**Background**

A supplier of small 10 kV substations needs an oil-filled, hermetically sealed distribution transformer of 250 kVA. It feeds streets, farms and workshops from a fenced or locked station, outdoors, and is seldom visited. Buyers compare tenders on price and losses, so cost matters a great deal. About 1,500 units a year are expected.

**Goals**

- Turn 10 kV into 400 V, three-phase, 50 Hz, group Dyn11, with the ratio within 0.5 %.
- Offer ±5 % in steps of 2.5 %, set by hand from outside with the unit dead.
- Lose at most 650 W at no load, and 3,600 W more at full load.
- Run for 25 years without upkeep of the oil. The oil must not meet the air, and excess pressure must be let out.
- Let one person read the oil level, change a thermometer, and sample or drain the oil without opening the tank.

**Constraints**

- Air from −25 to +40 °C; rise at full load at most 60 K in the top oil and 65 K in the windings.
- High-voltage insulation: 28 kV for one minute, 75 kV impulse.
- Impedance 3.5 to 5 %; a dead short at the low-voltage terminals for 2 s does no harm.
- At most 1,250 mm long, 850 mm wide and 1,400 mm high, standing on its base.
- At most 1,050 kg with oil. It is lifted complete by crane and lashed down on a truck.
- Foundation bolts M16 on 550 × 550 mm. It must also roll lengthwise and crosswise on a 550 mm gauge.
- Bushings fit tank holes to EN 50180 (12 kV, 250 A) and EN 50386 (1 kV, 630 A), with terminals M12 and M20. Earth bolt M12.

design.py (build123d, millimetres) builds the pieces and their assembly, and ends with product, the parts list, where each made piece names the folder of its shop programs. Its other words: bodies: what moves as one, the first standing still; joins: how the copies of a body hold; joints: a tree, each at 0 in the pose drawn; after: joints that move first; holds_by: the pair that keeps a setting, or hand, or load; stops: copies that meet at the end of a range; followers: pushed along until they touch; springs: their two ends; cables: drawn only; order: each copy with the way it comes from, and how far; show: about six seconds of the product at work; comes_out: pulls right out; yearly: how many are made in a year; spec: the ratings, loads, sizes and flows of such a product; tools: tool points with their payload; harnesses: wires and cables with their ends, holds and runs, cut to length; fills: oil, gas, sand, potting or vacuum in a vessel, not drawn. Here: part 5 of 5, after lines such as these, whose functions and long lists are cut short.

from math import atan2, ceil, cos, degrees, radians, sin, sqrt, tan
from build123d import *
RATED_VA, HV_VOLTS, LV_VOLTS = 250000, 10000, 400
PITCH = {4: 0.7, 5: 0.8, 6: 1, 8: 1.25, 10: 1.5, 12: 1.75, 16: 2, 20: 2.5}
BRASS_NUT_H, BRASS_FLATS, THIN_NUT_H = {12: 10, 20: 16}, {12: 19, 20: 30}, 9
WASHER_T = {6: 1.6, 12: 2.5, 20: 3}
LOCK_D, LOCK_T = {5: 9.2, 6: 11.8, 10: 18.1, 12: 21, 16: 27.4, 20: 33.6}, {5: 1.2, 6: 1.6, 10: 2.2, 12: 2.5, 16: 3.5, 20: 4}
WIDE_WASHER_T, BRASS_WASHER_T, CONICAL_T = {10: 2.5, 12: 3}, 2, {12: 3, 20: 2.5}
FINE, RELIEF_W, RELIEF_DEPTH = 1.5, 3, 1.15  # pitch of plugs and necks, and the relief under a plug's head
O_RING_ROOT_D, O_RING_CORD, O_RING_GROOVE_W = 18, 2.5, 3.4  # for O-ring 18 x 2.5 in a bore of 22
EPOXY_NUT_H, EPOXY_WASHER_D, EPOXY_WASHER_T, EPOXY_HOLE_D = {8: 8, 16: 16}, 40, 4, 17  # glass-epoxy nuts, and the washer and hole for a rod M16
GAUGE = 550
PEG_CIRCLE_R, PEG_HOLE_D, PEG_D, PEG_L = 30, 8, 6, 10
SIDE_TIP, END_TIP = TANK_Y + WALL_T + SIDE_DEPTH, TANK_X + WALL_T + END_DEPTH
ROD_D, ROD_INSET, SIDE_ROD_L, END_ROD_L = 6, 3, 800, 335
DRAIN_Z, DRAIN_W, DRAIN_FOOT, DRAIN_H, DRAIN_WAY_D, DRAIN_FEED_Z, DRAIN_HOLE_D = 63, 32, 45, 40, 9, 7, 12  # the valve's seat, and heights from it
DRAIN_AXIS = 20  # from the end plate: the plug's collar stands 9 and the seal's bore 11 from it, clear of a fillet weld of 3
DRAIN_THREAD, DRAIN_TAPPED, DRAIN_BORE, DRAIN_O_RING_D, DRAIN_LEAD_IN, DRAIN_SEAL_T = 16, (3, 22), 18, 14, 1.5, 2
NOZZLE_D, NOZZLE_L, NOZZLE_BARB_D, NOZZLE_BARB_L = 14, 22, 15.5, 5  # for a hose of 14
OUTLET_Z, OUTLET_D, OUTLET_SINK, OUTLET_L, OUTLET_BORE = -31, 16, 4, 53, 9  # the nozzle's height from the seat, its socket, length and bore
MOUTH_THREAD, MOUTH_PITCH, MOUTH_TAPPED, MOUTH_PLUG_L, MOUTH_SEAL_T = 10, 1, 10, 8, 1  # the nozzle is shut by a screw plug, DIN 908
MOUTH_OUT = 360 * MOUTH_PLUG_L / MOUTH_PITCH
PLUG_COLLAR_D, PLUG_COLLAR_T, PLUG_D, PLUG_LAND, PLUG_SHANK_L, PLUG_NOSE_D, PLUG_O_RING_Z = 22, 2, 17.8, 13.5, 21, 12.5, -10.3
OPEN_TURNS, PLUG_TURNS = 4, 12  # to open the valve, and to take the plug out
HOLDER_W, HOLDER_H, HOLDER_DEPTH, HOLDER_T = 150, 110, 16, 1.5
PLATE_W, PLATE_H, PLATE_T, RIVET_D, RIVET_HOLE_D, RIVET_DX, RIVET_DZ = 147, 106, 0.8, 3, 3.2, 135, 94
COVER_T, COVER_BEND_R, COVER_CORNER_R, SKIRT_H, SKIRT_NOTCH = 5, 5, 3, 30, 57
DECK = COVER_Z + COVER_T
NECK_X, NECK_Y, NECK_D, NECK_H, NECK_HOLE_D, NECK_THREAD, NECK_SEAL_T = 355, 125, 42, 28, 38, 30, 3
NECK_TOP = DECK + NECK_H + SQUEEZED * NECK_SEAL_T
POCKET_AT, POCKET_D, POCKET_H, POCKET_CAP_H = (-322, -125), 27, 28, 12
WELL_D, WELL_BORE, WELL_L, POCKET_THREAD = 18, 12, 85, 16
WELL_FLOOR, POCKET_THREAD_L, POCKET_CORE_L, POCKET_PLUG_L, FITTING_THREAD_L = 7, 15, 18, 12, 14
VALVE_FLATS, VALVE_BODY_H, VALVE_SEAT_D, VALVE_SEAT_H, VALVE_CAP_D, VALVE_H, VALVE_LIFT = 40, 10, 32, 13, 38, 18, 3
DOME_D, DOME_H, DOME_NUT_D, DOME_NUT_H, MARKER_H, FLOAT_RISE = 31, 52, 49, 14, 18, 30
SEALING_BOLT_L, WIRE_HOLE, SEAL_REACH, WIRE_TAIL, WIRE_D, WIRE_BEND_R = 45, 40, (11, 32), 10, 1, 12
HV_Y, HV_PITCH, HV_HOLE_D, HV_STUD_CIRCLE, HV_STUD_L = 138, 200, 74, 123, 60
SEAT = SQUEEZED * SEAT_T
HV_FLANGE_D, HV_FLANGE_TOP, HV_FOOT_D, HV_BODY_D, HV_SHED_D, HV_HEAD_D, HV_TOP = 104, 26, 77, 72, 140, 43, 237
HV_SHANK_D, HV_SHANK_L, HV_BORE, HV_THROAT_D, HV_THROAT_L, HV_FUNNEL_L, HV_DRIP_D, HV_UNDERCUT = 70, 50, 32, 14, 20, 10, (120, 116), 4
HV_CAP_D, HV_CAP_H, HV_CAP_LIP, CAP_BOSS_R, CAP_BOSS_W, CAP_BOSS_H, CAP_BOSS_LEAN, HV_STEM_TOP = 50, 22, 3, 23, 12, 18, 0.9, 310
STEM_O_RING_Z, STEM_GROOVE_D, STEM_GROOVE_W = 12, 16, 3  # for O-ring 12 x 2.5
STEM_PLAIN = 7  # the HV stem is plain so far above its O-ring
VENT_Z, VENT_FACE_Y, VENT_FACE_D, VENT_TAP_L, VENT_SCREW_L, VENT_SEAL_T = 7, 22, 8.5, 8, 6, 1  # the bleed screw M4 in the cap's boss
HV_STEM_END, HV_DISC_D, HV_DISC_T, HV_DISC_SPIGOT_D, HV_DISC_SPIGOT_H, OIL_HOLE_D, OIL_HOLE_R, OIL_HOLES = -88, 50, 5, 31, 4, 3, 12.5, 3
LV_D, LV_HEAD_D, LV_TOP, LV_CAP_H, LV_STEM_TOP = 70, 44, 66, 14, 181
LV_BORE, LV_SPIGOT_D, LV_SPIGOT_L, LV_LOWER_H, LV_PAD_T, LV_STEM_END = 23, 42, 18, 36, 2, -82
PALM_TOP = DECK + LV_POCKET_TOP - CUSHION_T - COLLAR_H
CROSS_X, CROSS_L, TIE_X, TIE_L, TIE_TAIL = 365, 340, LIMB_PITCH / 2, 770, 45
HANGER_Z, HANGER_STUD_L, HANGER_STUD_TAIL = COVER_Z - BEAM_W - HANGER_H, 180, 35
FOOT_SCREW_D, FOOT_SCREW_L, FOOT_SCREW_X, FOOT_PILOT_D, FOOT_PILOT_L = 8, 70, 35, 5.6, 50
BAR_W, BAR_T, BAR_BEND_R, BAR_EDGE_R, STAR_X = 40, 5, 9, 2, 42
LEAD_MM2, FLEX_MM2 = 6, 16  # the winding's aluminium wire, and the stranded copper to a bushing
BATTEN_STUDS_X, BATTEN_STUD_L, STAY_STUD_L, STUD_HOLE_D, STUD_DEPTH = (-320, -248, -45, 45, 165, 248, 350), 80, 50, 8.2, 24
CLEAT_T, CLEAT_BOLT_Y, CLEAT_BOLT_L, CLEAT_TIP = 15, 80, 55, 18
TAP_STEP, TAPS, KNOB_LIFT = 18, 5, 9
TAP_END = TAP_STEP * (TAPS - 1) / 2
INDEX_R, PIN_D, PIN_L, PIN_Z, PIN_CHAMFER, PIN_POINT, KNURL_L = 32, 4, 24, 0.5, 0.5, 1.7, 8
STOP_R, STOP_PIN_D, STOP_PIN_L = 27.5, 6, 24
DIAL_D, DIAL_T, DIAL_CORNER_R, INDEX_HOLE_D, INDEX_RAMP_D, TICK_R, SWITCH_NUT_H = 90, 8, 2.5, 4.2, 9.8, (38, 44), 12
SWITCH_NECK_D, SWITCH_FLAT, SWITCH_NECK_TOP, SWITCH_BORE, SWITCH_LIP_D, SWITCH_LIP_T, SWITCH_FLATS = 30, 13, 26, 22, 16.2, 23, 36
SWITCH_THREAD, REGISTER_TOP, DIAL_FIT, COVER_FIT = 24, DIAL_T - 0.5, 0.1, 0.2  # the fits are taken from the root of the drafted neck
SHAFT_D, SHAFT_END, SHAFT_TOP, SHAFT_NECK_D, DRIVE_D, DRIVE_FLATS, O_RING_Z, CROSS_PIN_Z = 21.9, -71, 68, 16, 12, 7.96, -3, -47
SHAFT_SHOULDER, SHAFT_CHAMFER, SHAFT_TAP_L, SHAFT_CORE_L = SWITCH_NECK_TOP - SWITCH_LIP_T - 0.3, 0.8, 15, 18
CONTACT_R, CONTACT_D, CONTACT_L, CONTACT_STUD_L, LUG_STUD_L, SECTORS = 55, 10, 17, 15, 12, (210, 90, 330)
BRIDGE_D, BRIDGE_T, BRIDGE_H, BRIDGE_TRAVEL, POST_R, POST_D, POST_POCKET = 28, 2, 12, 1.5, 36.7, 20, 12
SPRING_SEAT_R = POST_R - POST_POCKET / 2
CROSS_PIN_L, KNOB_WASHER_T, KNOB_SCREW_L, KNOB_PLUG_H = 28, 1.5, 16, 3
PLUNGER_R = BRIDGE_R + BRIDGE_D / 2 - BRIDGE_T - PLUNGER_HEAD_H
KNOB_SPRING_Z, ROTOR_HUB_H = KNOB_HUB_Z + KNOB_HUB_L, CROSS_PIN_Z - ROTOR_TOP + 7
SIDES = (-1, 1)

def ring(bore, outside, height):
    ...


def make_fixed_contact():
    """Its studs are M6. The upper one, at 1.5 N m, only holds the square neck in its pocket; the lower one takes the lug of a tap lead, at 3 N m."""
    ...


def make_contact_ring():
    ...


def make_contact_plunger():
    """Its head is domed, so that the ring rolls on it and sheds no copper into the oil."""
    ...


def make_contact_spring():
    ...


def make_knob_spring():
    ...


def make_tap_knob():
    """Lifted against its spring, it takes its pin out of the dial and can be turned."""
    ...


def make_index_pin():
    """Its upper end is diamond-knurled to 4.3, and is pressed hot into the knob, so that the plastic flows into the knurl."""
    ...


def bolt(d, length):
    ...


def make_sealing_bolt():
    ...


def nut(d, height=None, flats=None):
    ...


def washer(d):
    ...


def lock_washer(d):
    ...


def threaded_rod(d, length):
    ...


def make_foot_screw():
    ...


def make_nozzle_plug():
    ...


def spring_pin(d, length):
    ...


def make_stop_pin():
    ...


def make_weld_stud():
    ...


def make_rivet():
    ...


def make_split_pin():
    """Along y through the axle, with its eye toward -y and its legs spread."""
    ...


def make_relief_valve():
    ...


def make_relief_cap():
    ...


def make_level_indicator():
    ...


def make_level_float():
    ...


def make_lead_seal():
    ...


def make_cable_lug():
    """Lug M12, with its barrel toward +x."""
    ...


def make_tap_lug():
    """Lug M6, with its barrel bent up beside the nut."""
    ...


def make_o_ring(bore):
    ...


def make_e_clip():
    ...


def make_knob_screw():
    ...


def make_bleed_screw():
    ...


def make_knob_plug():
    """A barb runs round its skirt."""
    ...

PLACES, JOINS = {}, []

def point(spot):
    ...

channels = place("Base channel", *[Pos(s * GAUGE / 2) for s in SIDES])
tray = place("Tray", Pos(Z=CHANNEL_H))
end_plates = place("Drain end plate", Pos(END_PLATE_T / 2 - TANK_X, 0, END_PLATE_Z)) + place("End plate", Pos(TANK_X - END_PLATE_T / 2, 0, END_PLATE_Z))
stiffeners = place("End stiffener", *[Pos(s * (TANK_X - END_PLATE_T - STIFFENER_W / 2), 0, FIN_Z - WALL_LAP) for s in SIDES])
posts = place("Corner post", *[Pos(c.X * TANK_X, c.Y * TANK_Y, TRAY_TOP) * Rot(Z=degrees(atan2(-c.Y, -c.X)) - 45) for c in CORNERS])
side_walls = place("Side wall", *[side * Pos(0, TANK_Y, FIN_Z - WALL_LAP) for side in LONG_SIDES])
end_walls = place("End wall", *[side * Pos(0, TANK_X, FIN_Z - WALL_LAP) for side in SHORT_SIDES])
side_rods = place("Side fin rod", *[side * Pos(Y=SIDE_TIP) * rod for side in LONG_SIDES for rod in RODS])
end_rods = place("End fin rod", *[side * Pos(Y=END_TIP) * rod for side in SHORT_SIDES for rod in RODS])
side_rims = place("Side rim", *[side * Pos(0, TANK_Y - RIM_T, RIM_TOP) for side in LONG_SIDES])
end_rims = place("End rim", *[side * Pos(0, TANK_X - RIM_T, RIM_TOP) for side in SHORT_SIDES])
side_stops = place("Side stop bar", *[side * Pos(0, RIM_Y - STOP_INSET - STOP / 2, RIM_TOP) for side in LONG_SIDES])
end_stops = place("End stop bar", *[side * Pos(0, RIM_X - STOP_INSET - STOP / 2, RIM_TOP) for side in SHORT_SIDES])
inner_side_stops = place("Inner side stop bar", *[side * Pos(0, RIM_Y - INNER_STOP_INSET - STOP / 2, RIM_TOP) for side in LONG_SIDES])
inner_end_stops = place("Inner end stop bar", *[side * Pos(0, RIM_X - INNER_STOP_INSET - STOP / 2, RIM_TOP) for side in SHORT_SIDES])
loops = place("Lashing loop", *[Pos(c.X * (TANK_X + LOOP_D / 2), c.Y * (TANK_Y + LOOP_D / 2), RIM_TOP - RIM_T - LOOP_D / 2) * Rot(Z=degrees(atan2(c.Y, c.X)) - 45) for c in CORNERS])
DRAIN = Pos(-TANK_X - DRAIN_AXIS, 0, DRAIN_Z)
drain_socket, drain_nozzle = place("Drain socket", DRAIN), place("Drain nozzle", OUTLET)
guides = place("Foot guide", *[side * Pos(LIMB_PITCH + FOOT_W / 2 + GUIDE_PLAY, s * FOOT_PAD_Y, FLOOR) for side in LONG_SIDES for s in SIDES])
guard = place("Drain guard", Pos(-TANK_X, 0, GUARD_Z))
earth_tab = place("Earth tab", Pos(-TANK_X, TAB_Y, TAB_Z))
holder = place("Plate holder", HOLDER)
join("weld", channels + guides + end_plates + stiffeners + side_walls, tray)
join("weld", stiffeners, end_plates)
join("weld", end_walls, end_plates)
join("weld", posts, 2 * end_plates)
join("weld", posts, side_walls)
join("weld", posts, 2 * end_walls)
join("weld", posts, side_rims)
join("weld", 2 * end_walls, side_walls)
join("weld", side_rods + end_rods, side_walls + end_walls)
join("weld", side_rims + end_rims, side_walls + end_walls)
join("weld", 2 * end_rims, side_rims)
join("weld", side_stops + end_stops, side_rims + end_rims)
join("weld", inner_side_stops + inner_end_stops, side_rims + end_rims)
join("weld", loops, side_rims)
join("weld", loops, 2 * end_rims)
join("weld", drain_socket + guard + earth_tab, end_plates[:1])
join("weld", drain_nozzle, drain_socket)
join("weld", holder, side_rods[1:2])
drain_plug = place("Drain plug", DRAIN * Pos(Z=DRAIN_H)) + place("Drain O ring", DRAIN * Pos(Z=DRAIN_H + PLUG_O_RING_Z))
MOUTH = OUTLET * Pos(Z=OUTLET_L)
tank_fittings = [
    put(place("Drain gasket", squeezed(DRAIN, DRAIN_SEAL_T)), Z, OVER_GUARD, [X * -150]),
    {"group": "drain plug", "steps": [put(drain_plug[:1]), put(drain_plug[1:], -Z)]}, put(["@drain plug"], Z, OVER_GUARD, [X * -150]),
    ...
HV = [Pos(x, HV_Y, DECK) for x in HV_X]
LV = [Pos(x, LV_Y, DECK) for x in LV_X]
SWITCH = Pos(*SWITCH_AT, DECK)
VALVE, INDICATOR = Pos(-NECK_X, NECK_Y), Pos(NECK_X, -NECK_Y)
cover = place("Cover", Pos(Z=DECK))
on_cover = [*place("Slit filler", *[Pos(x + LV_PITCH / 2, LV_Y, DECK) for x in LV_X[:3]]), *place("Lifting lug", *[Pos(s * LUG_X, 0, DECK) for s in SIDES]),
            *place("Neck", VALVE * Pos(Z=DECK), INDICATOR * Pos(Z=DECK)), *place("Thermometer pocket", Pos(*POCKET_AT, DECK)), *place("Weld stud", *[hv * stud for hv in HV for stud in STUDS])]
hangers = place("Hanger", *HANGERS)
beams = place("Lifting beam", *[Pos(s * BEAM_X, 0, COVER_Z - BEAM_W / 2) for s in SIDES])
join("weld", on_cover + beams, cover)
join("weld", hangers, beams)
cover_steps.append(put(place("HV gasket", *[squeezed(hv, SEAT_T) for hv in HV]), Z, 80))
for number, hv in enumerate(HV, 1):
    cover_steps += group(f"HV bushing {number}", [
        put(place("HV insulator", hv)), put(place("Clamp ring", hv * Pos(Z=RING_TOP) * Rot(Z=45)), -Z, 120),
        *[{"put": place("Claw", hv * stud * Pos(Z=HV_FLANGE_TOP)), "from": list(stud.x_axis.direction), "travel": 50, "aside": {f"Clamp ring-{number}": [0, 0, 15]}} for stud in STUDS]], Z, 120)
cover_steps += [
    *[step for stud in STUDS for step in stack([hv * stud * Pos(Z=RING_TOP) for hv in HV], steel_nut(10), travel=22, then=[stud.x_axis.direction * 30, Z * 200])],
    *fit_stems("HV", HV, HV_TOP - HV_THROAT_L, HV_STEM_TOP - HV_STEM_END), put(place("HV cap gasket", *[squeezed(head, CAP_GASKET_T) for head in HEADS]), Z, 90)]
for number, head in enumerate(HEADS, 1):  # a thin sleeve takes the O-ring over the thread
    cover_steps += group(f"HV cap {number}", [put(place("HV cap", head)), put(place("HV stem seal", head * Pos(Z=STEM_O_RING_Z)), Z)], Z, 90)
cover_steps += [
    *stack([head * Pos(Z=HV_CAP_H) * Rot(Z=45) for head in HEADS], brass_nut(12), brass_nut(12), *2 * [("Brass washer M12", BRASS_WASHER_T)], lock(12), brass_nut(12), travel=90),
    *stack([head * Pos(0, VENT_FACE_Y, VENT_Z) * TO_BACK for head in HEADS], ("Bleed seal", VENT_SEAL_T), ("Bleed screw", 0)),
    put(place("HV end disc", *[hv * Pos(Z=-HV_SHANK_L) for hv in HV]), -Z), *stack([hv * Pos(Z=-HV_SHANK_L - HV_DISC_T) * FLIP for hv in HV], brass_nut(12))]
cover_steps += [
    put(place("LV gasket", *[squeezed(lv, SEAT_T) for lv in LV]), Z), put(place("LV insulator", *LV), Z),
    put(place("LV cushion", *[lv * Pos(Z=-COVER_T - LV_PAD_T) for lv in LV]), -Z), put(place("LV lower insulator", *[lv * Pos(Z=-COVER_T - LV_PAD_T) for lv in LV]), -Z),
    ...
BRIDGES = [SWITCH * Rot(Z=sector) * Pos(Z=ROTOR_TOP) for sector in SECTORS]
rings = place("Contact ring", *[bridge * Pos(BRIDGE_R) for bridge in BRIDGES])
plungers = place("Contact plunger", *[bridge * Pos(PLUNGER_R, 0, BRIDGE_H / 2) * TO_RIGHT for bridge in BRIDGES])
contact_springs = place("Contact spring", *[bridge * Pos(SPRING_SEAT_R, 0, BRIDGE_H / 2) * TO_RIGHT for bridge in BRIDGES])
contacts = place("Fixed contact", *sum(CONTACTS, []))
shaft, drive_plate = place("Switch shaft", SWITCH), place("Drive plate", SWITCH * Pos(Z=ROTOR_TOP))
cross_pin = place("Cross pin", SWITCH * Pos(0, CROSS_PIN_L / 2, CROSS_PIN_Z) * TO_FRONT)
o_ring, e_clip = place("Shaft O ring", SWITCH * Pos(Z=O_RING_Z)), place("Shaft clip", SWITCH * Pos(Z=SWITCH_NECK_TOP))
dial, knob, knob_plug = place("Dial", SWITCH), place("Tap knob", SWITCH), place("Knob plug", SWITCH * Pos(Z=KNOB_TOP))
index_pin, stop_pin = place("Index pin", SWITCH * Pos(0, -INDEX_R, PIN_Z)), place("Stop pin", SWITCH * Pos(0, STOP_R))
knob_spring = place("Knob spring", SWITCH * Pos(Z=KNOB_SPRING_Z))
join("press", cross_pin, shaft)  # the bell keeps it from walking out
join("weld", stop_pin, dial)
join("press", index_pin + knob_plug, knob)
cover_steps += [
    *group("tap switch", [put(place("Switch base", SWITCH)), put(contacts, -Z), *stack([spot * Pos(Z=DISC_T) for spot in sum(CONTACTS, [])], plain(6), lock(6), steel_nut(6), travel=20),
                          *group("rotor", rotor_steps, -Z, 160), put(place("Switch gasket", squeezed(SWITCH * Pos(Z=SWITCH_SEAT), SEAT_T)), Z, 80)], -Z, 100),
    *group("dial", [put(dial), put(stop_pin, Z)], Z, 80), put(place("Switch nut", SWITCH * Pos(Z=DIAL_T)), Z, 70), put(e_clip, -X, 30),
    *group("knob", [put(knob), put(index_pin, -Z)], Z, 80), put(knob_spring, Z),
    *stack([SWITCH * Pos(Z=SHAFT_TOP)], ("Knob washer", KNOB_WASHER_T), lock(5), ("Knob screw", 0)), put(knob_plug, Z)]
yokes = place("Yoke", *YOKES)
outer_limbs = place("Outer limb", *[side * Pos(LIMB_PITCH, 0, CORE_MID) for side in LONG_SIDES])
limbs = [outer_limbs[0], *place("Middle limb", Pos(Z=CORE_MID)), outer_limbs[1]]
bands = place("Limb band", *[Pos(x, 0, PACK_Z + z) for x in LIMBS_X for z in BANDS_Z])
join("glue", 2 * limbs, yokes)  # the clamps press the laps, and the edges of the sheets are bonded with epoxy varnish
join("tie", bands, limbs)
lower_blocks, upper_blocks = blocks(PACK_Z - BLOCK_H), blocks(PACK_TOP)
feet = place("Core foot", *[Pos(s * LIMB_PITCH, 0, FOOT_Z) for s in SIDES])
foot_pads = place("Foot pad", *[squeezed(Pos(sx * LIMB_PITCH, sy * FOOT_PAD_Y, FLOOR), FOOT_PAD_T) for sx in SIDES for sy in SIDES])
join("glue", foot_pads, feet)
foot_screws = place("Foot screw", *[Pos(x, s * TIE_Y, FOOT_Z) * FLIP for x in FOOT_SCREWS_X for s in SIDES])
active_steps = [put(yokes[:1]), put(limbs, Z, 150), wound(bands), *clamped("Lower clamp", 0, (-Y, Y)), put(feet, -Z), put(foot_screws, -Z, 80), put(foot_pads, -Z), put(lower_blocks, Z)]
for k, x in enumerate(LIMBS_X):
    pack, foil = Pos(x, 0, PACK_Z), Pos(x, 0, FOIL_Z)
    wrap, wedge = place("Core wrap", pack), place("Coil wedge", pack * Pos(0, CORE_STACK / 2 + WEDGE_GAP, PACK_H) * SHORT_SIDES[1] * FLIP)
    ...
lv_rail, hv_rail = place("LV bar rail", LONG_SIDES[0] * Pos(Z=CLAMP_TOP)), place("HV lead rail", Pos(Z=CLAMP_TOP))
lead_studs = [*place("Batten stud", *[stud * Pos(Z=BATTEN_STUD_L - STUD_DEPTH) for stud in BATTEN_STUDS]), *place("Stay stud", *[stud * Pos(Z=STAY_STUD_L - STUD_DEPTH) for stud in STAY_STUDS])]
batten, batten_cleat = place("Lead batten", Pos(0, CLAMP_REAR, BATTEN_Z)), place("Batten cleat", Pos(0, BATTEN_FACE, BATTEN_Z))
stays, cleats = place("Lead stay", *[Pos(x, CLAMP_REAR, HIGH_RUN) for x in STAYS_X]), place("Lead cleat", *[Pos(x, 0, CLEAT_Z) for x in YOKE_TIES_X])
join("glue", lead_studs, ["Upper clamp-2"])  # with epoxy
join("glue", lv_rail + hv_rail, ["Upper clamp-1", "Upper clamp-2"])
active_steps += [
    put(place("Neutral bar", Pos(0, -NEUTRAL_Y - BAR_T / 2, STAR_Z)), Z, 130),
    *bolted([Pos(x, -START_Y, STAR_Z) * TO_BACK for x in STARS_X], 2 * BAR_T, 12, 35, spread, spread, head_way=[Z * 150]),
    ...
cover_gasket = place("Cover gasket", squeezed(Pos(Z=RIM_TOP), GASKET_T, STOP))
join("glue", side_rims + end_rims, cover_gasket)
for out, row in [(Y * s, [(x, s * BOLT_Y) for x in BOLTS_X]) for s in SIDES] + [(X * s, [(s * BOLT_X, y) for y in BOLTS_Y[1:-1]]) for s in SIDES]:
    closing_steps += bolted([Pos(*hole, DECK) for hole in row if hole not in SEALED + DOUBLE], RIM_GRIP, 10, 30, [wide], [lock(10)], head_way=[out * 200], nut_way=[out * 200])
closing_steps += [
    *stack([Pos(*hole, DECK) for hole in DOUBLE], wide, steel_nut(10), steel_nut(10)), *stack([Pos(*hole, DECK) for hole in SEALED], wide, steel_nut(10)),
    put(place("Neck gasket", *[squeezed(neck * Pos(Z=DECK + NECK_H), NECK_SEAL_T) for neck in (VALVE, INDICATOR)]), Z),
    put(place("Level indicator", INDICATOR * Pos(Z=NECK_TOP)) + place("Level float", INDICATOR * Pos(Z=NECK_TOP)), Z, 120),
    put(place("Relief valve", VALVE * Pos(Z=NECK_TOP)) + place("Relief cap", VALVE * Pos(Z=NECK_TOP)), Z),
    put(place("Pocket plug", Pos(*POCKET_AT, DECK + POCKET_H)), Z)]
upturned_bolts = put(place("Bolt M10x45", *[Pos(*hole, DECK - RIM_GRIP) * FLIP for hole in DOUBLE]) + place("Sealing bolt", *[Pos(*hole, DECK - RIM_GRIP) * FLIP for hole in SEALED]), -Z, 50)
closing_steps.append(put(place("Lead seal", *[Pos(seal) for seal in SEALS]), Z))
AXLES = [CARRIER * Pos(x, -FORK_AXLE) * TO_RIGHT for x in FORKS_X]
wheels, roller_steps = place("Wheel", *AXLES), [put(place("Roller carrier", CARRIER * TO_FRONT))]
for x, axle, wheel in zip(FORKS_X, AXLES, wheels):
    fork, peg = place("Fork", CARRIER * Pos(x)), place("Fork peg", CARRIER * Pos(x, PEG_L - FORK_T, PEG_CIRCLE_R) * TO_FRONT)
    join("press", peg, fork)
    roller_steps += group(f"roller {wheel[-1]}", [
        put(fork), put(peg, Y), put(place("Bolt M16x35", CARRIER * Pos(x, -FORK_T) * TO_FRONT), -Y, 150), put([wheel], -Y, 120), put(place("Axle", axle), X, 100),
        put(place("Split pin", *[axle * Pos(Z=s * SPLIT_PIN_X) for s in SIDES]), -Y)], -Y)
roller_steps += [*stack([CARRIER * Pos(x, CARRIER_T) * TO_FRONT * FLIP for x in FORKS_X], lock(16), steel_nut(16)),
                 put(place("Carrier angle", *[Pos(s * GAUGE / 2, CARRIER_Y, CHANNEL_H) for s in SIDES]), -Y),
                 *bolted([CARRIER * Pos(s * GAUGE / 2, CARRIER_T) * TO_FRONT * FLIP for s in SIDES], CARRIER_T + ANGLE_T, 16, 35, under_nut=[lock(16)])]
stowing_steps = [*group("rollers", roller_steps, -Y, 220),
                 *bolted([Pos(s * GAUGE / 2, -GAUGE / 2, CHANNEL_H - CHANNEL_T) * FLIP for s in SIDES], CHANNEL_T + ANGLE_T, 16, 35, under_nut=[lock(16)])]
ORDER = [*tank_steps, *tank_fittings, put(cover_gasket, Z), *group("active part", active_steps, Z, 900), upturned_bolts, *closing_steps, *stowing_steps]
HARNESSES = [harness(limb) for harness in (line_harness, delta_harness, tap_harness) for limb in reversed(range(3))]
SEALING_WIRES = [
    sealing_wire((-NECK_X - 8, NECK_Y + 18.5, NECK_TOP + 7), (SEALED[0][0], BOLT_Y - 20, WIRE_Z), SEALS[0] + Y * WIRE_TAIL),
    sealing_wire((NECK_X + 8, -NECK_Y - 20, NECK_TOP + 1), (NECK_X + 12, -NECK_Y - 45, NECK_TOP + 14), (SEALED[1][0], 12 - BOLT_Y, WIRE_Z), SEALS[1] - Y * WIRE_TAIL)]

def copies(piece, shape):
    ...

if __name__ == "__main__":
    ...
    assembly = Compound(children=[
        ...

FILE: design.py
        *copies("Fixed contact", make_fixed_contact()),  # Fixed contact

        *copies("Contact ring", make_contact_ring()),  # Contact ring
        *copies("Contact plunger", make_contact_plunger()),  # Contact plunger
        *copies("Contact spring", make_contact_spring()),  # Contact spring
        *copies("Knob spring", make_knob_spring()),  # Knob spring
        *copies("Tap knob", make_tap_knob()),  # Tap knob
        *copies("Relief valve", make_relief_valve()),  # Relief valve
        *copies("Relief cap", make_relief_cap()),  # Relief cap
        *copies("Level indicator", make_level_indicator()),  # Level indicator
        *copies("Level float", make_level_float()),  # Level float
        *copies("Lead seal", make_lead_seal()),  # Lead seal
        *copies("Cable lug", make_cable_lug()),  # Cable lug
        *copies("Tap lug", make_tap_lug()),  # Tap lug
        *copies("Bleed screw", make_bleed_screw()),  # Bleed screw
        *copies("Bleed seal", ring(4.2, 8, VENT_SEAL_T)),  # Bleed seal
        *copies("HV stem seal", make_o_ring(12)),  # HV stem seal
        *copies("Knob screw", make_knob_screw()),  # Knob screw
        *copies("Knob plug", make_knob_plug()),  # Knob plug
        *copies("Weld stud", make_weld_stud()),  # Weld stud
        *copies("Rivet", make_rivet()),  # Rivet
        *copies("Split pin", make_split_pin()),  # Split pin
        *copies("Sealing bolt", make_sealing_bolt()),  # Sealing bolt
        *copies("Drain O ring", make_o_ring(DRAIN_O_RING_D)),  # Drain O ring
        *copies("Nozzle plug", make_nozzle_plug()),  # Nozzle plug
        *copies("Nozzle seal", ring(MOUTH_THREAD + 0.2, NOZZLE_D, MOUTH_SEAL_T)),  # Nozzle seal
        *copies("Shaft O ring", make_o_ring(O_RING_ROOT_D)),  # Shaft O ring
        *copies("Shaft clip", make_e_clip()),  # Shaft clip
        *copies("Knob washer", ring(5.3, 20, KNOB_WASHER_T)),  # Knob washer
        *copies("Index pin", make_index_pin()),  # Index pin
        *copies("Stop pin", make_stop_pin()),  # Stop pin
        *copies("Cross pin", spring_pin(PIN_D, CROSS_PIN_L)),  # Cross pin
        *copies("Fork peg", spring_pin(PEG_D, PEG_L)),  # Fork peg
        *copies("Clamp stud", threaded_rod(16, CROSS_L)),  # Clamp stud
        *copies("Tie rod", threaded_rod(16, TIE_L)),  # Tie rod
        *copies("Batten stud", threaded_rod(8, BATTEN_STUD_L)),  # Batten stud
        *copies("Stay stud", threaded_rod(8, STAY_STUD_L)),  # Stay stud
        *copies("Cleat bolt", bolt(8, CLEAT_BOLT_L)),  # Cleat bolt
        *copies("Epoxy nut M8", nut(8, EPOXY_NUT_H[8])),  # Epoxy nut M8
        *copies("Epoxy nut M16", nut(16, EPOXY_NUT_H[16])),  # Epoxy nut M16
        *copies("Epoxy washer M16", ring(EPOXY_HOLE_D, EPOXY_WASHER_D, EPOXY_WASHER_T)),  # Epoxy washer M16
        *copies("Hanger stud", threaded_rod(12, HANGER_STUD_L)),  # Hanger stud
        *copies("Foot screw", make_foot_screw()),  # Foot screw
        *copies("Bolt M10x30", bolt(10, 30)),  # Bolt M10x30
        *copies("Bolt M10x45", bolt(10, 45)),  # Bolt M10x45
        *copies("Bolt M12x30", bolt(12, 30)),  # Bolt M12x30
        *copies("Bolt M12x35", bolt(12, 35)),  # Bolt M12x35
        *copies("Bolt M16x35", bolt(16, 35)),  # Bolt M16x35
        *copies("Nut M6", nut(6)),  # Nut M6
        *copies("Nut M10", nut(10)),  # Nut M10
        *copies("Nut M12", nut(12)),  # Nut M12
        *copies("Nut M16", nut(16)),  # Nut M16
        *copies("Brass nut M12", nut(12, BRASS_NUT_H[12], BRASS_FLATS[12])),  # Brass nut M12
        *copies("Brass nut M20", nut(20, BRASS_NUT_H[20], BRASS_FLATS[20])),  # Brass nut M20
        *copies("Thin brass nut M20", nut(20, THIN_NUT_H)),  # Thin brass nut M20
        *copies("Washer M6", washer(6)),  # Washer M6
        *copies("Washer M12", washer(12)),  # Washer M12
        *copies("Wide washer M10", ring(10.5, 30, WIDE_WASHER_T[10])),  # Wide washer M10
        *copies("Wide washer M12", ring(13, 37, WIDE_WASHER_T[12])),  # Wide washer M12
        *copies("Conical washer M12", ring(13, 29, CONICAL_T[12])),  # Conical washer M12
        *copies("Conical washer M20", ring(20.4, BAR_W, CONICAL_T[20])),  # Conical washer M20
        *copies("Palm washer", ring(21, BAR_W, WASHER_T[20])),  # Palm washer
        *copies("Brass washer M12", ring(13, 20, BRASS_WASHER_T)),  # Brass washer M12
        *copies("Brass washer M20", washer(20)),  # Brass washer M20
        *copies("Lock washer M5", lock_washer(5)),  # Lock washer M5
        *copies("Lock washer M6", lock_washer(6)),  # Lock washer M6
        *copies("Lock washer M10", lock_washer(10)),  # Lock washer M10
        *copies("Lock washer M12", lock_washer(12)),  # Lock washer M12
        *copies("Lock washer M16", lock_washer(16)),  # Lock washer M16
        *copies("Lock washer M20", lock_washer(20)),  # Lock washer M20
    ])

# ---------------------------------------------------------------- product

STEEL, PAINT, ZINC, YELLOW_ZINC, GLAZE, PAPER = "mild steel S235", "#d3d0c7 paint", "zinc steel", "#a08f52 zinc", "#36171b glaze", "#b58a55 paper"
EPOXY = ("G10 laminate", "#a9b07a plastic")
VALVE_UNIT, INDICATOR_UNIT = "pressure relief valve M30x1.5, 0.25 bar", "float oil level indicator M30x1.5"


def made(material, finish, *names, **more):
    return {name: {"folder": name.lower().replace(" ", "_"), "material": material, "finish": finish, **more} for name in names}


def thread(male, d, start, end, pitch=None):
    return {"male": male, "d": d, "pitch": pitch or PITCH[d], "from": [0, 0, start], "to": [0, 0, end]}


def bought(name, material="steel", finish=ZINC, **more):
    return {"bought": name, "material": material, "finish": finish, **more}


product = {
    "name": "Sealed oil-filled distribution transformer 250 kVA 10/0.4 kV",
    "yearly": 1500,
    "pieces": {
        **made(STEEL, PAINT, "Base channel", "Tray", "Drain end plate", "End plate", "End stiffener", "Side fin rod", "End fin rod", "Side rim", "End rim", "Side stop bar", "End stop bar",
               "Inner side stop bar", "Inner end stop bar", "Corner post", "Lashing loop", "Drain guard", "Foot guide", "Cover", "Lifting lug", "Lifting beam", "Hanger",
               "End wall"),
        **made("steel HC420LA", PAINT, "Side wall"),  # it yields at 420 MPa
        **made("steel DC01", PAINT, "Plate holder"),
        **made(STEEL, PAINT, "Drain socket", threads=[thread(False, DRAIN_THREAD, *reversed(DRAIN_TAPPED), FINE)]),
        **made(STEEL, PAINT, "Drain nozzle", threads=[thread(False, MOUTH_THREAD, OUTLET_L, OUTLET_L - MOUTH_TAPPED, MOUTH_PITCH)]),
        **made("brass C360", "brass", "Drain plug", threads=[thread(True, DRAIN_THREAD, -PLUG_LAND - RELIEF_W, -PLUG_LAND - PLUG_SHANK_L, FINE)]),
        **made(STEEL, PAINT, "Neck", threads=[thread(False, NECK_THREAD, NECK_H, -COVER_T, FINE)]),
        **made(STEEL, PAINT, "Thermometer pocket", threads=[thread(False, POCKET_THREAD, POCKET_H, POCKET_H - POCKET_THREAD_L, FINE)]),
        **made("free-cutting steel 11SMnPb30", PAINT, "Pocket plug", threads=[thread(True, POCKET_THREAD, -RELIEF_W, -POCKET_PLUG_L, FINE)]),
        **made("stainless steel 304", "stainless steel", "Earth tab", "Dial", "Knob spring", "Contact spring"),
        **made("stainless steel 304", PAINT, "Slit filler"),
        **made("aluminium 5052-H32", "#35312f paint", "Rating plate"),
        **made("rubber NBR", "black rubber", "Drain gasket", "Cover gasket", "HV cap gasket", "LV stem seal", "Switch gasket", "Foot pad"),
        **made("rubber NBR", "#4d6298 rubber", "Neck gasket"),
        **made("rubber NBR", "#a9a9b0 rubber", "HV gasket"),
        **made("rubber NBR", "#e2492f rubber", "LV gasket"),
        **made("cast iron", "#c4beb4 paint", "Wheel"),
        **made(STEEL, YELLOW_ZINC, "Fork", "Carrier angle"),
        **made("free-cutting steel 11SMnPb30", YELLOW_ZINC, "Axle"),
        **made(STEEL, ZINC, "Roller carrier"),
        **made("porcelain", GLAZE, "HV insulator", "LV insulator", "LV lower insulator"),
        **made("brass CW617N", "brass", "HV cap", "LV cap"),
        **made("brass C360", "brass", "HV stem", threads=[thread(True, 12, HV_STEM_TOP, HV_TOP + STEM_O_RING_Z + STEM_PLAIN), thread(True, 12, HV_STEM_END, 8 - HV_SHANK_L)]),
        **made("brass C360", "brass", "LV stem", threads=[thread(True, 20, LV_STEM_TOP, LV_TOP + 9), thread(True, 20, LV_STEM_END, PALM_TOP - DECK - 1)]),
        **made("phenolic laminate", "#6b4226 plastic", "HV end disc"),
        **made("steel DC01", ZINC, "Clamp ring"),
        **made("aluminium A380", "aluminium", "Claw"),
        **made("grain-oriented electrical steel", "#5d6166 steel", "Outer limb", "Middle limb", "Yoke"),
        **made("beech", "beech", "Lower clamp", "Upper clamp", "Core foot", "Coil block", "Yoke tie", "Lead stay", "Coil wedge"),
        **made("pressboard", PAPER, "Yoke pad", "Tie packing", "HV section wrap", "Phase barrier", "LV cushion", "HV collar cushion", "LV collar cushion"),
        **made("laminated pressboard", PAPER, "Side packing", "End packing", "Taper packing", "Duct stick", "End stick", "Corner stick", "HV lead rail", "LV bar rail", "Lead cleat"),
        **made("insulation winding", PAPER, "Core wrap", "Main barrier", "HV outer wrap", "LV inner end ring", "LV outer end ring", "HV inner end ring", "HV outer end ring"),
        **made("insulation winding", "#4fae7c plastic", "Limb band", "Yoke band", flexible=True),  # resin-bonded glass tape
        **made("aluminium winding", "aluminium", "LV coil"),
        **made("aluminium winding", "#8c3a22 enamel", "HV inner coil", "HV outer coil"),
        **made("aluminium 1350", "tin", "Start bar", "Finish bar", "Neutral bar"),
        **made("laminated busbar copper", "tin", "Left link", "Middle link", "Right link", "Neutral link"),
        **made("copper ETP", "tin", "Core earth strap"),
        **made("PBT-GF30", "#d9cdb0 plastic", "Switch base", threads=[thread(True, SWITCH_THREAD, SWITCH_NECK_TOP, REGISTER_TOP + RELIEF_W, FINE)]),
        **made("PBT-GF30", "#d9cdb0 plastic", "Drive plate"),
        **made("PBT-GF30", "#b4b3b8 plastic", "Tap knob"),
        **made(*EPOXY, "Switch shaft", threads=[thread(False, 5, SHAFT_TOP, SHAFT_TOP - SHAFT_TAP_L)]),
        **made("brass C360", "brass", "Switch nut", threads=[thread(False, SWITCH_THREAD, 0, SWITCH_NUT_H, FINE)]),
        **made("brass C260", "silver", "Fixed contact", threads=[thread(True, 6, CONTACT_STUD_L, 2), thread(True, 6, -CONTACT_L - LUG_STUD_L, -CONTACT_L - 2)]),
        **made("brass C360", "brass", "Contact plunger", "HV stem collar", "LV stem collar"),
        **made("copper ETP", "silver", "Contact ring"),
        **made("stainless steel 304", "stainless steel", "Index pin"),
        **made("beech", "beech", "Lead batten", "Batten cleat"),
        "Relief valve": bought(VALVE_UNIT, "brass", "brass", grams=160, threads=[thread(True, NECK_THREAD, 0, -FITTING_THREAD_L, FINE)]),
        "Relief cap": bought(VALVE_UNIT, "brass", "brass", grams=55),
        "Level indicator": bought(INDICATOR_UNIT, "PA12", "clear", grams=40, threads=[thread(True, NECK_THREAD, 0, -FITTING_THREAD_L, FINE)]),
        "Level float": bought(INDICATOR_UNIT, "PA6", "#d8232f plastic", grams=10),
        "Lead seal": bought("tamper seal 11 mm", "lead", "aluminium", grams=4),
        "Cable lug": bought(f"copper crimp cable lug M12, {FLEX_MM2} mm2", "copper", "tin", grams=9),
        "Tap lug": bought("bimetal crimp cable lug M6, 6 mm2, angled 90 degrees", "copper", "tin", grams=4),
        "Bleed screw": bought(f"slotted cheese head screw M4x{VENT_SCREW_L}, ISO 1207", "brass", "brass", threads=[thread(True, 4, 0, -VENT_SCREW_L)]),
        "Bleed seal": bought("sealing ring A 4 x 8, DIN 7603", "copper", "copper"),
        "HV stem seal": {"bought": "ORING 12x2.5", "material": "rubber NBR"},
        "Knob screw": bought(f"ISO7045 M5x{KNOB_SCREW_L}", "stainless steel", "stainless steel"),
        "Knob washer": bought("wide washer 5.3 x 20 x 1.5"),
        "Knob plug": bought("blanking plug 21", "TPE", "#b4b3b8 plastic", grams=1),
        "Weld stud": bought("weld stud M10x60, ISO 13918", threads=[thread(True, 10, HV_STUD_L, 25)]),
        "Rivet": {"bought": "RIVET 3x2.3", "finish": "aluminium"},
        "Split pin": bought("split pin 4x32, ISO 1234", set=True),
        "Sealing bolt": bought("hexagon bolt M10x45 with wire hole", threads=[thread(True, 10, 0, -SEALING_BOLT_L)]),
        "Shaft O ring": {"bought": f"ORING {O_RING_ROOT_D}x{O_RING_CORD}", "material": "rubber NBR"},
        "Drain O ring": {"bought": f"ORING {DRAIN_O_RING_D}x{O_RING_CORD}", "material": "rubber NBR"},
        "Nozzle plug": bought("screw plug M10x1, DIN 908", "brass", "brass", threads=[thread(True, MOUTH_THREAD, 0, -MOUTH_PLUG_L, MOUTH_PITCH)]),
        "Nozzle seal": bought("sealing ring A 10 x 14, DIN 7603", "copper", "copper"),
        "Shaft clip": {"bought": "DIN6799 12"},
        "Stop pin": bought(f"ISO2338 {STOP_PIN_D}x{STOP_PIN_L}", "stainless steel 304", "stainless steel"),
        "Cross pin": bought(f"spring pin {PIN_D}x{CROSS_PIN_L}, ISO 8752"),
        "Fork peg": bought(f"spring pin {PEG_D}x{PEG_L}, ISO 8752"),
        **{name: bought(f"glass-epoxy threaded rod M{d}x{length}", *EPOXY, threads=[thread(True, d, 0, -length)])
           for name, d, length in (("Clamp stud", 16, CROSS_L), ("Tie rod", 16, TIE_L), ("Batten stud", 8, BATTEN_STUD_L), ("Stay stud", 8, STAY_STUD_L))},
        "Cleat bolt": bought(f"glass-epoxy hexagon bolt M8x{CLEAT_BOLT_L}", *EPOXY, threads=[thread(True, 8, 0, -CLEAT_BOLT_L)]),
        **{f"Epoxy nut M{d}": bought(f"glass-epoxy hexagon nut M{d}", *EPOXY, threads=[thread(False, d, 0, h)]) for d, h in EPOXY_NUT_H.items()},
        "Epoxy washer M16": bought(f"glass-epoxy washer {EPOXY_HOLE_D} x {EPOXY_WASHER_D} x {EPOXY_WASHER_T}", *EPOXY),
        "Hanger stud": {"bought": f"ROD M12x{HANGER_STUD_L}"},
        "Foot screw": {"bought": f"WOOD {FOOT_SCREW_D}x{FOOT_SCREW_L}"},
        **{name: {"bought": name.replace(kind, standard), "finish": ZINC}
           for kind, standard in (("Bolt", "ISO4017"), ("Nut", "ISO4032"), ("Washer", "ISO7089")) for name in PLACES if name.startswith(kind)},
        **{f"Brass nut M{d}": bought(f"brass nut M{d}, DIN 934", "brass", "brass", threads=[thread(False, d, 0, h)]) for d, h in BRASS_NUT_H.items()},
        "Thin brass nut M20": bought("thin brass nut M20, DIN 936", "brass", "brass", threads=[thread(False, 20, 0, THIN_NUT_H)]),
        **{f"Wide washer M{d}": bought(f"wide washer M{d}, ISO 7093") for d in WIDE_WASHER_T},
        "Conical washer M12": bought("conical washer M12, DIN 6796"),
        "Conical washer M20": bought("conical washer 40 x 20.4 x 2.5, DIN 2093"),
        "Palm washer": bought("plain washer 21 x 40 x 3"),
        "Brass washer M12": bought("brass washer M12, ISO 7092", "brass", "brass"),
        "Brass washer M20": bought("ISO7089 M20", "brass", "brass"),
        **{f"Lock washer M{d}": bought(f"lock washer M{d}, DIN 127") for d in LOCK_D},
    },
    "bodies": {
        "tank": tray,
        "rotor": shaft + drive_plate + cross_pin + o_ring + e_clip + contact_springs + knob_spring + ["Knob washer-1", "Knob screw-1"],
        "knob": knob + index_pin + knob_plug,
        **{f"bridge {k + 1}": [rings[k], plungers[k]] for k in range(3)},  # each ring lies loose and rolls on its plunger
        "float": ["Level float-1"],
        "relief cap": ["Relief cap-1"],
        "drain plug": drain_plug,
        "nozzle plug": ["Nozzle plug-1", "Nozzle seal-1"],
        **{f"wheel {k + 1}": [wheel] for k, wheel in enumerate(wheels)},
    },
    "joins": JOINS,

    "joints": [
        {"name": "tap", "type": "hinge", "on": "tank", "moves": "rotor", "at": point(SWITCH), "axis": [0, 0, 1], "range": [-TAP_END, TAP_END],
         "after": {"knob lift": KNOB_LIFT}, "holds_by": index_pin + dial},
        {"name": "knob lift", "type": "slide", "on": "rotor", "moves": "knob", "at": point(SWITCH * Pos(Z=KNOB_SPRING_Z)), "axis": [0, 0, 1], "range": [0, KNOB_LIFT]},
        *[{"name": f"bridge {k + 1}", "type": "slide", "on": "rotor", "moves": f"bridge {k + 1}", "at": point(bridge * Pos(SPRING_SEAT_R, 0, BRIDGE_H / 2)),
           "axis": list(bridge.x_axis.direction), "range": [-BRIDGE_TRAVEL, 0]} for k, bridge in enumerate(BRIDGES)],
        {"name": "oil level", "type": "slide", "on": "tank", "moves": "float", "at": point(INDICATOR * Pos(Z=NECK_TOP)), "axis": [0, 0, 1], "range": [0, FLOAT_RISE], "holds_by": "load"},
        {"name": "relief", "type": "slide", "on": "tank", "moves": "relief cap", "at": point(VALVE * Pos(Z=NECK_TOP)), "axis": [0, 0, 1], "range": [0, VALVE_LIFT], "holds_by": "load"},
        {"name": "drain", "type": "screw", "on": "tank", "moves": "drain plug", "at": point(DRAIN * Pos(Z=DRAIN_TAPPED[1])), "axis": [0, 0, 1], "pitch": FINE,
         "range": [0, PLUG_TURNS * 360], "comes_out": True},
        {"name": "nozzle", "type": "screw", "on": "tank", "moves": "nozzle plug", "at": point(MOUTH), "axis": [0, 1, 0], "pitch": MOUTH_PITCH,
         "range": [0, MOUTH_OUT], "comes_out": True},
        # the rollers are stowed; on site they are unbolted and fitted under the channels, lengthwise or crosswise
        *[{"name": f"wheel {k + 1}", "type": "hinge", "on": "tank", "moves": f"wheel {k + 1}", "at": point(axle), "axis": [1, 0, 0]} for k, axle in enumerate(AXLES)],
    ],
    "stops": [
        *[{"joint": "tap", "at": s * TAP_END, "between": knob + stop_pin} for s in SIDES],
        {"joint": "knob lift", "at": 0, "between": knob + shaft},
        {"joint": "knob lift", "at": KNOB_LIFT, "between": knob + ["Knob washer-1"]},
        *[{"joint": "oil level", "at": at, "between": ["Level float-1", "Level indicator-1"]} for at in (0, FLOAT_RISE)],
        *[{"joint": "relief", "at": at, "between": ["Relief cap-1", "Relief valve-1"]} for at in (0, VALVE_LIFT)],
    ],
    "followers": [{"joint": f"bridge {k + 1}", "between": [rings[k], *contacts[6 * k:6 * k + 6]], "toward": 1} for k in range(3)],
    "springs": [
        {"copy": knob_spring[0], "from": ["knob", point(SWITCH * Pos(Z=KNOB_SPRING_Z))], "to": ["rotor", point(SWITCH * Pos(Z=SHAFT_TOP))]},
        *[{"copy": contact_springs[k], "from": ["rotor", point(bridge * Pos(SPRING_SEAT_R, 0, BRIDGE_H / 2))],
           "to": [f"bridge {k + 1}", point(bridge * Pos(PLUNGER_R, 0, BRIDGE_H / 2))]} for k, bridge in enumerate(BRIDGES)],
    ],
    # Supply: 10 kV, 14.4 A from the network, through the substation's fuses, on the three HV stems. A flexible lead joins each to a splice, a corner of the delta.
    # From corner to corner, 8.3 A: finish, outer section, tap lead, lug, fixed contact, contact ring, fixed contact, lug, tap lead, inner section, start.
    # Output: 400 V, 361 A through finish bars and links to three LV stems; the start bars and the neutral bar make the star point on the fourth.
    # Earth: core, strap, hanger stud, hanger, cover, rim bolts, tank, M12 bolt on the earth tab; the seats of these bolts are left bare of paint.
    "harnesses": HARNESSES,
    "cables": SEALING_WIRES,
    "order": ORDER,
    "show": [
        {"move": {"oil level": FLOAT_RISE}, "seconds": 0.8},
        {"move": {"knob lift": KNOB_LIFT}, "seconds": 0.4},
        {"move": {"tap": TAP_END}, "seconds": 0.8},
        {"move": {"tap": -TAP_END}, "seconds": 1.4},
        {"move": {"knob lift": 0}, "seconds": 0.4},
        {"move": {"relief": VALVE_LIFT}, "seconds": 0.3},
        {"move": {"relief": 0}, "seconds": 0.3},
        {"move": {"nozzle": MOUTH_OUT}, "seconds": 0.3},
        {"move": {"drain": OPEN_TURNS * 360, "oil level": 0}, "seconds": 0.6},
        {"move": {"drain": 0, "nozzle": 0}, "seconds": 0.6},
        {"move": {f"wheel {k + 1}": 360 for k in range(4)}, "seconds": 1},
    ],
    # The tank is filled in a vacuum chamber, the HV bushings are bled, and it is sealed with its oil at 40 C. The fins take 3.1 litres for each 0.1 bar.
    # From -25 C, dead, to a mean of 85 C at full load in air of 40 C the oil swells by 8% more than the tank, from -7.9 to +5.4 litres: -0.26 to +0.18 bar.
    "fills": [{"in": "Tray-1", "of": "mineral oil", "litres": 166}],  # it fills the whole tank
    "spec": {
        "size": [2 * (END_TIP + ROD_D), SIDE_TIP + ROD_D + SIDE_TIP + HOLDER_DEPTH + PLATE_T, DECK + HV_STEM_TOP],
        "grams": 950000,
        "volts": HV_VOLTS, "amps": round(RATED_VA / HV_VOLTS / sqrt(3), 1), "hz": 50, "ka": 9, "bil_kv": 75, "watts_lost": 3760, "cooling": "ONAN", "ip": 0,  # IP00: the terminals are bare
        # bushings of 12 and of 24 kV have the same foot and tank hole
        "mates": [["Cover-1", "tank hole 24/250", point(HV[1]), [0, 0, 1]], ["HV insulator-2", "bushing 24/250", point(HV[1] * Pos(Z=SEAT)), [0, 0, -1]],
                  ["Cover-1", "tank hole 1/630", point(LV[0]), [0, 0, 1]], ["LV insulator-1", "bushing 1/630", point(LV[0] * Pos(Z=SEAT)), [0, 0, -1]],
                  ["HV stem-1", "stud M12"], ["Cable lug-1", "lug M12"], ["Bolt M12x35-1", "stud M12"], ["LV stem-1", "stud M20"], ["Base channel-1", f"holes {GAUGE}"]],
        "flows": [{"of": "mineral oil", "bar": 0.3, "in": point(DRAIN * Pos(DRAIN_AXIS - 2, 0, DRAIN_FEED_Z)), "out": point(MOUTH * Pos(Z=-MOUTH_TAPPED - 2)),
                   "open": {"drain": OPEN_TURNS * 360, "nozzle": MOUTH_OUT}, "shut": {"drain": 0}, "bore": 5}],
        "swap": {"pull": [0, 0, 1], "grip": "Lifting lug-1", "release": "cover bolts", "live": False, "tools": True},
        "loads": [*[{"on": f"Lifting lug-{k}", "newtons": 4700, "way": [0, 0, 1]} for k in (1, 2)], {"in": "Tray-1", "bar": 0.3}, {"joint": "tap", "newton_metres": 3}],
    },
}
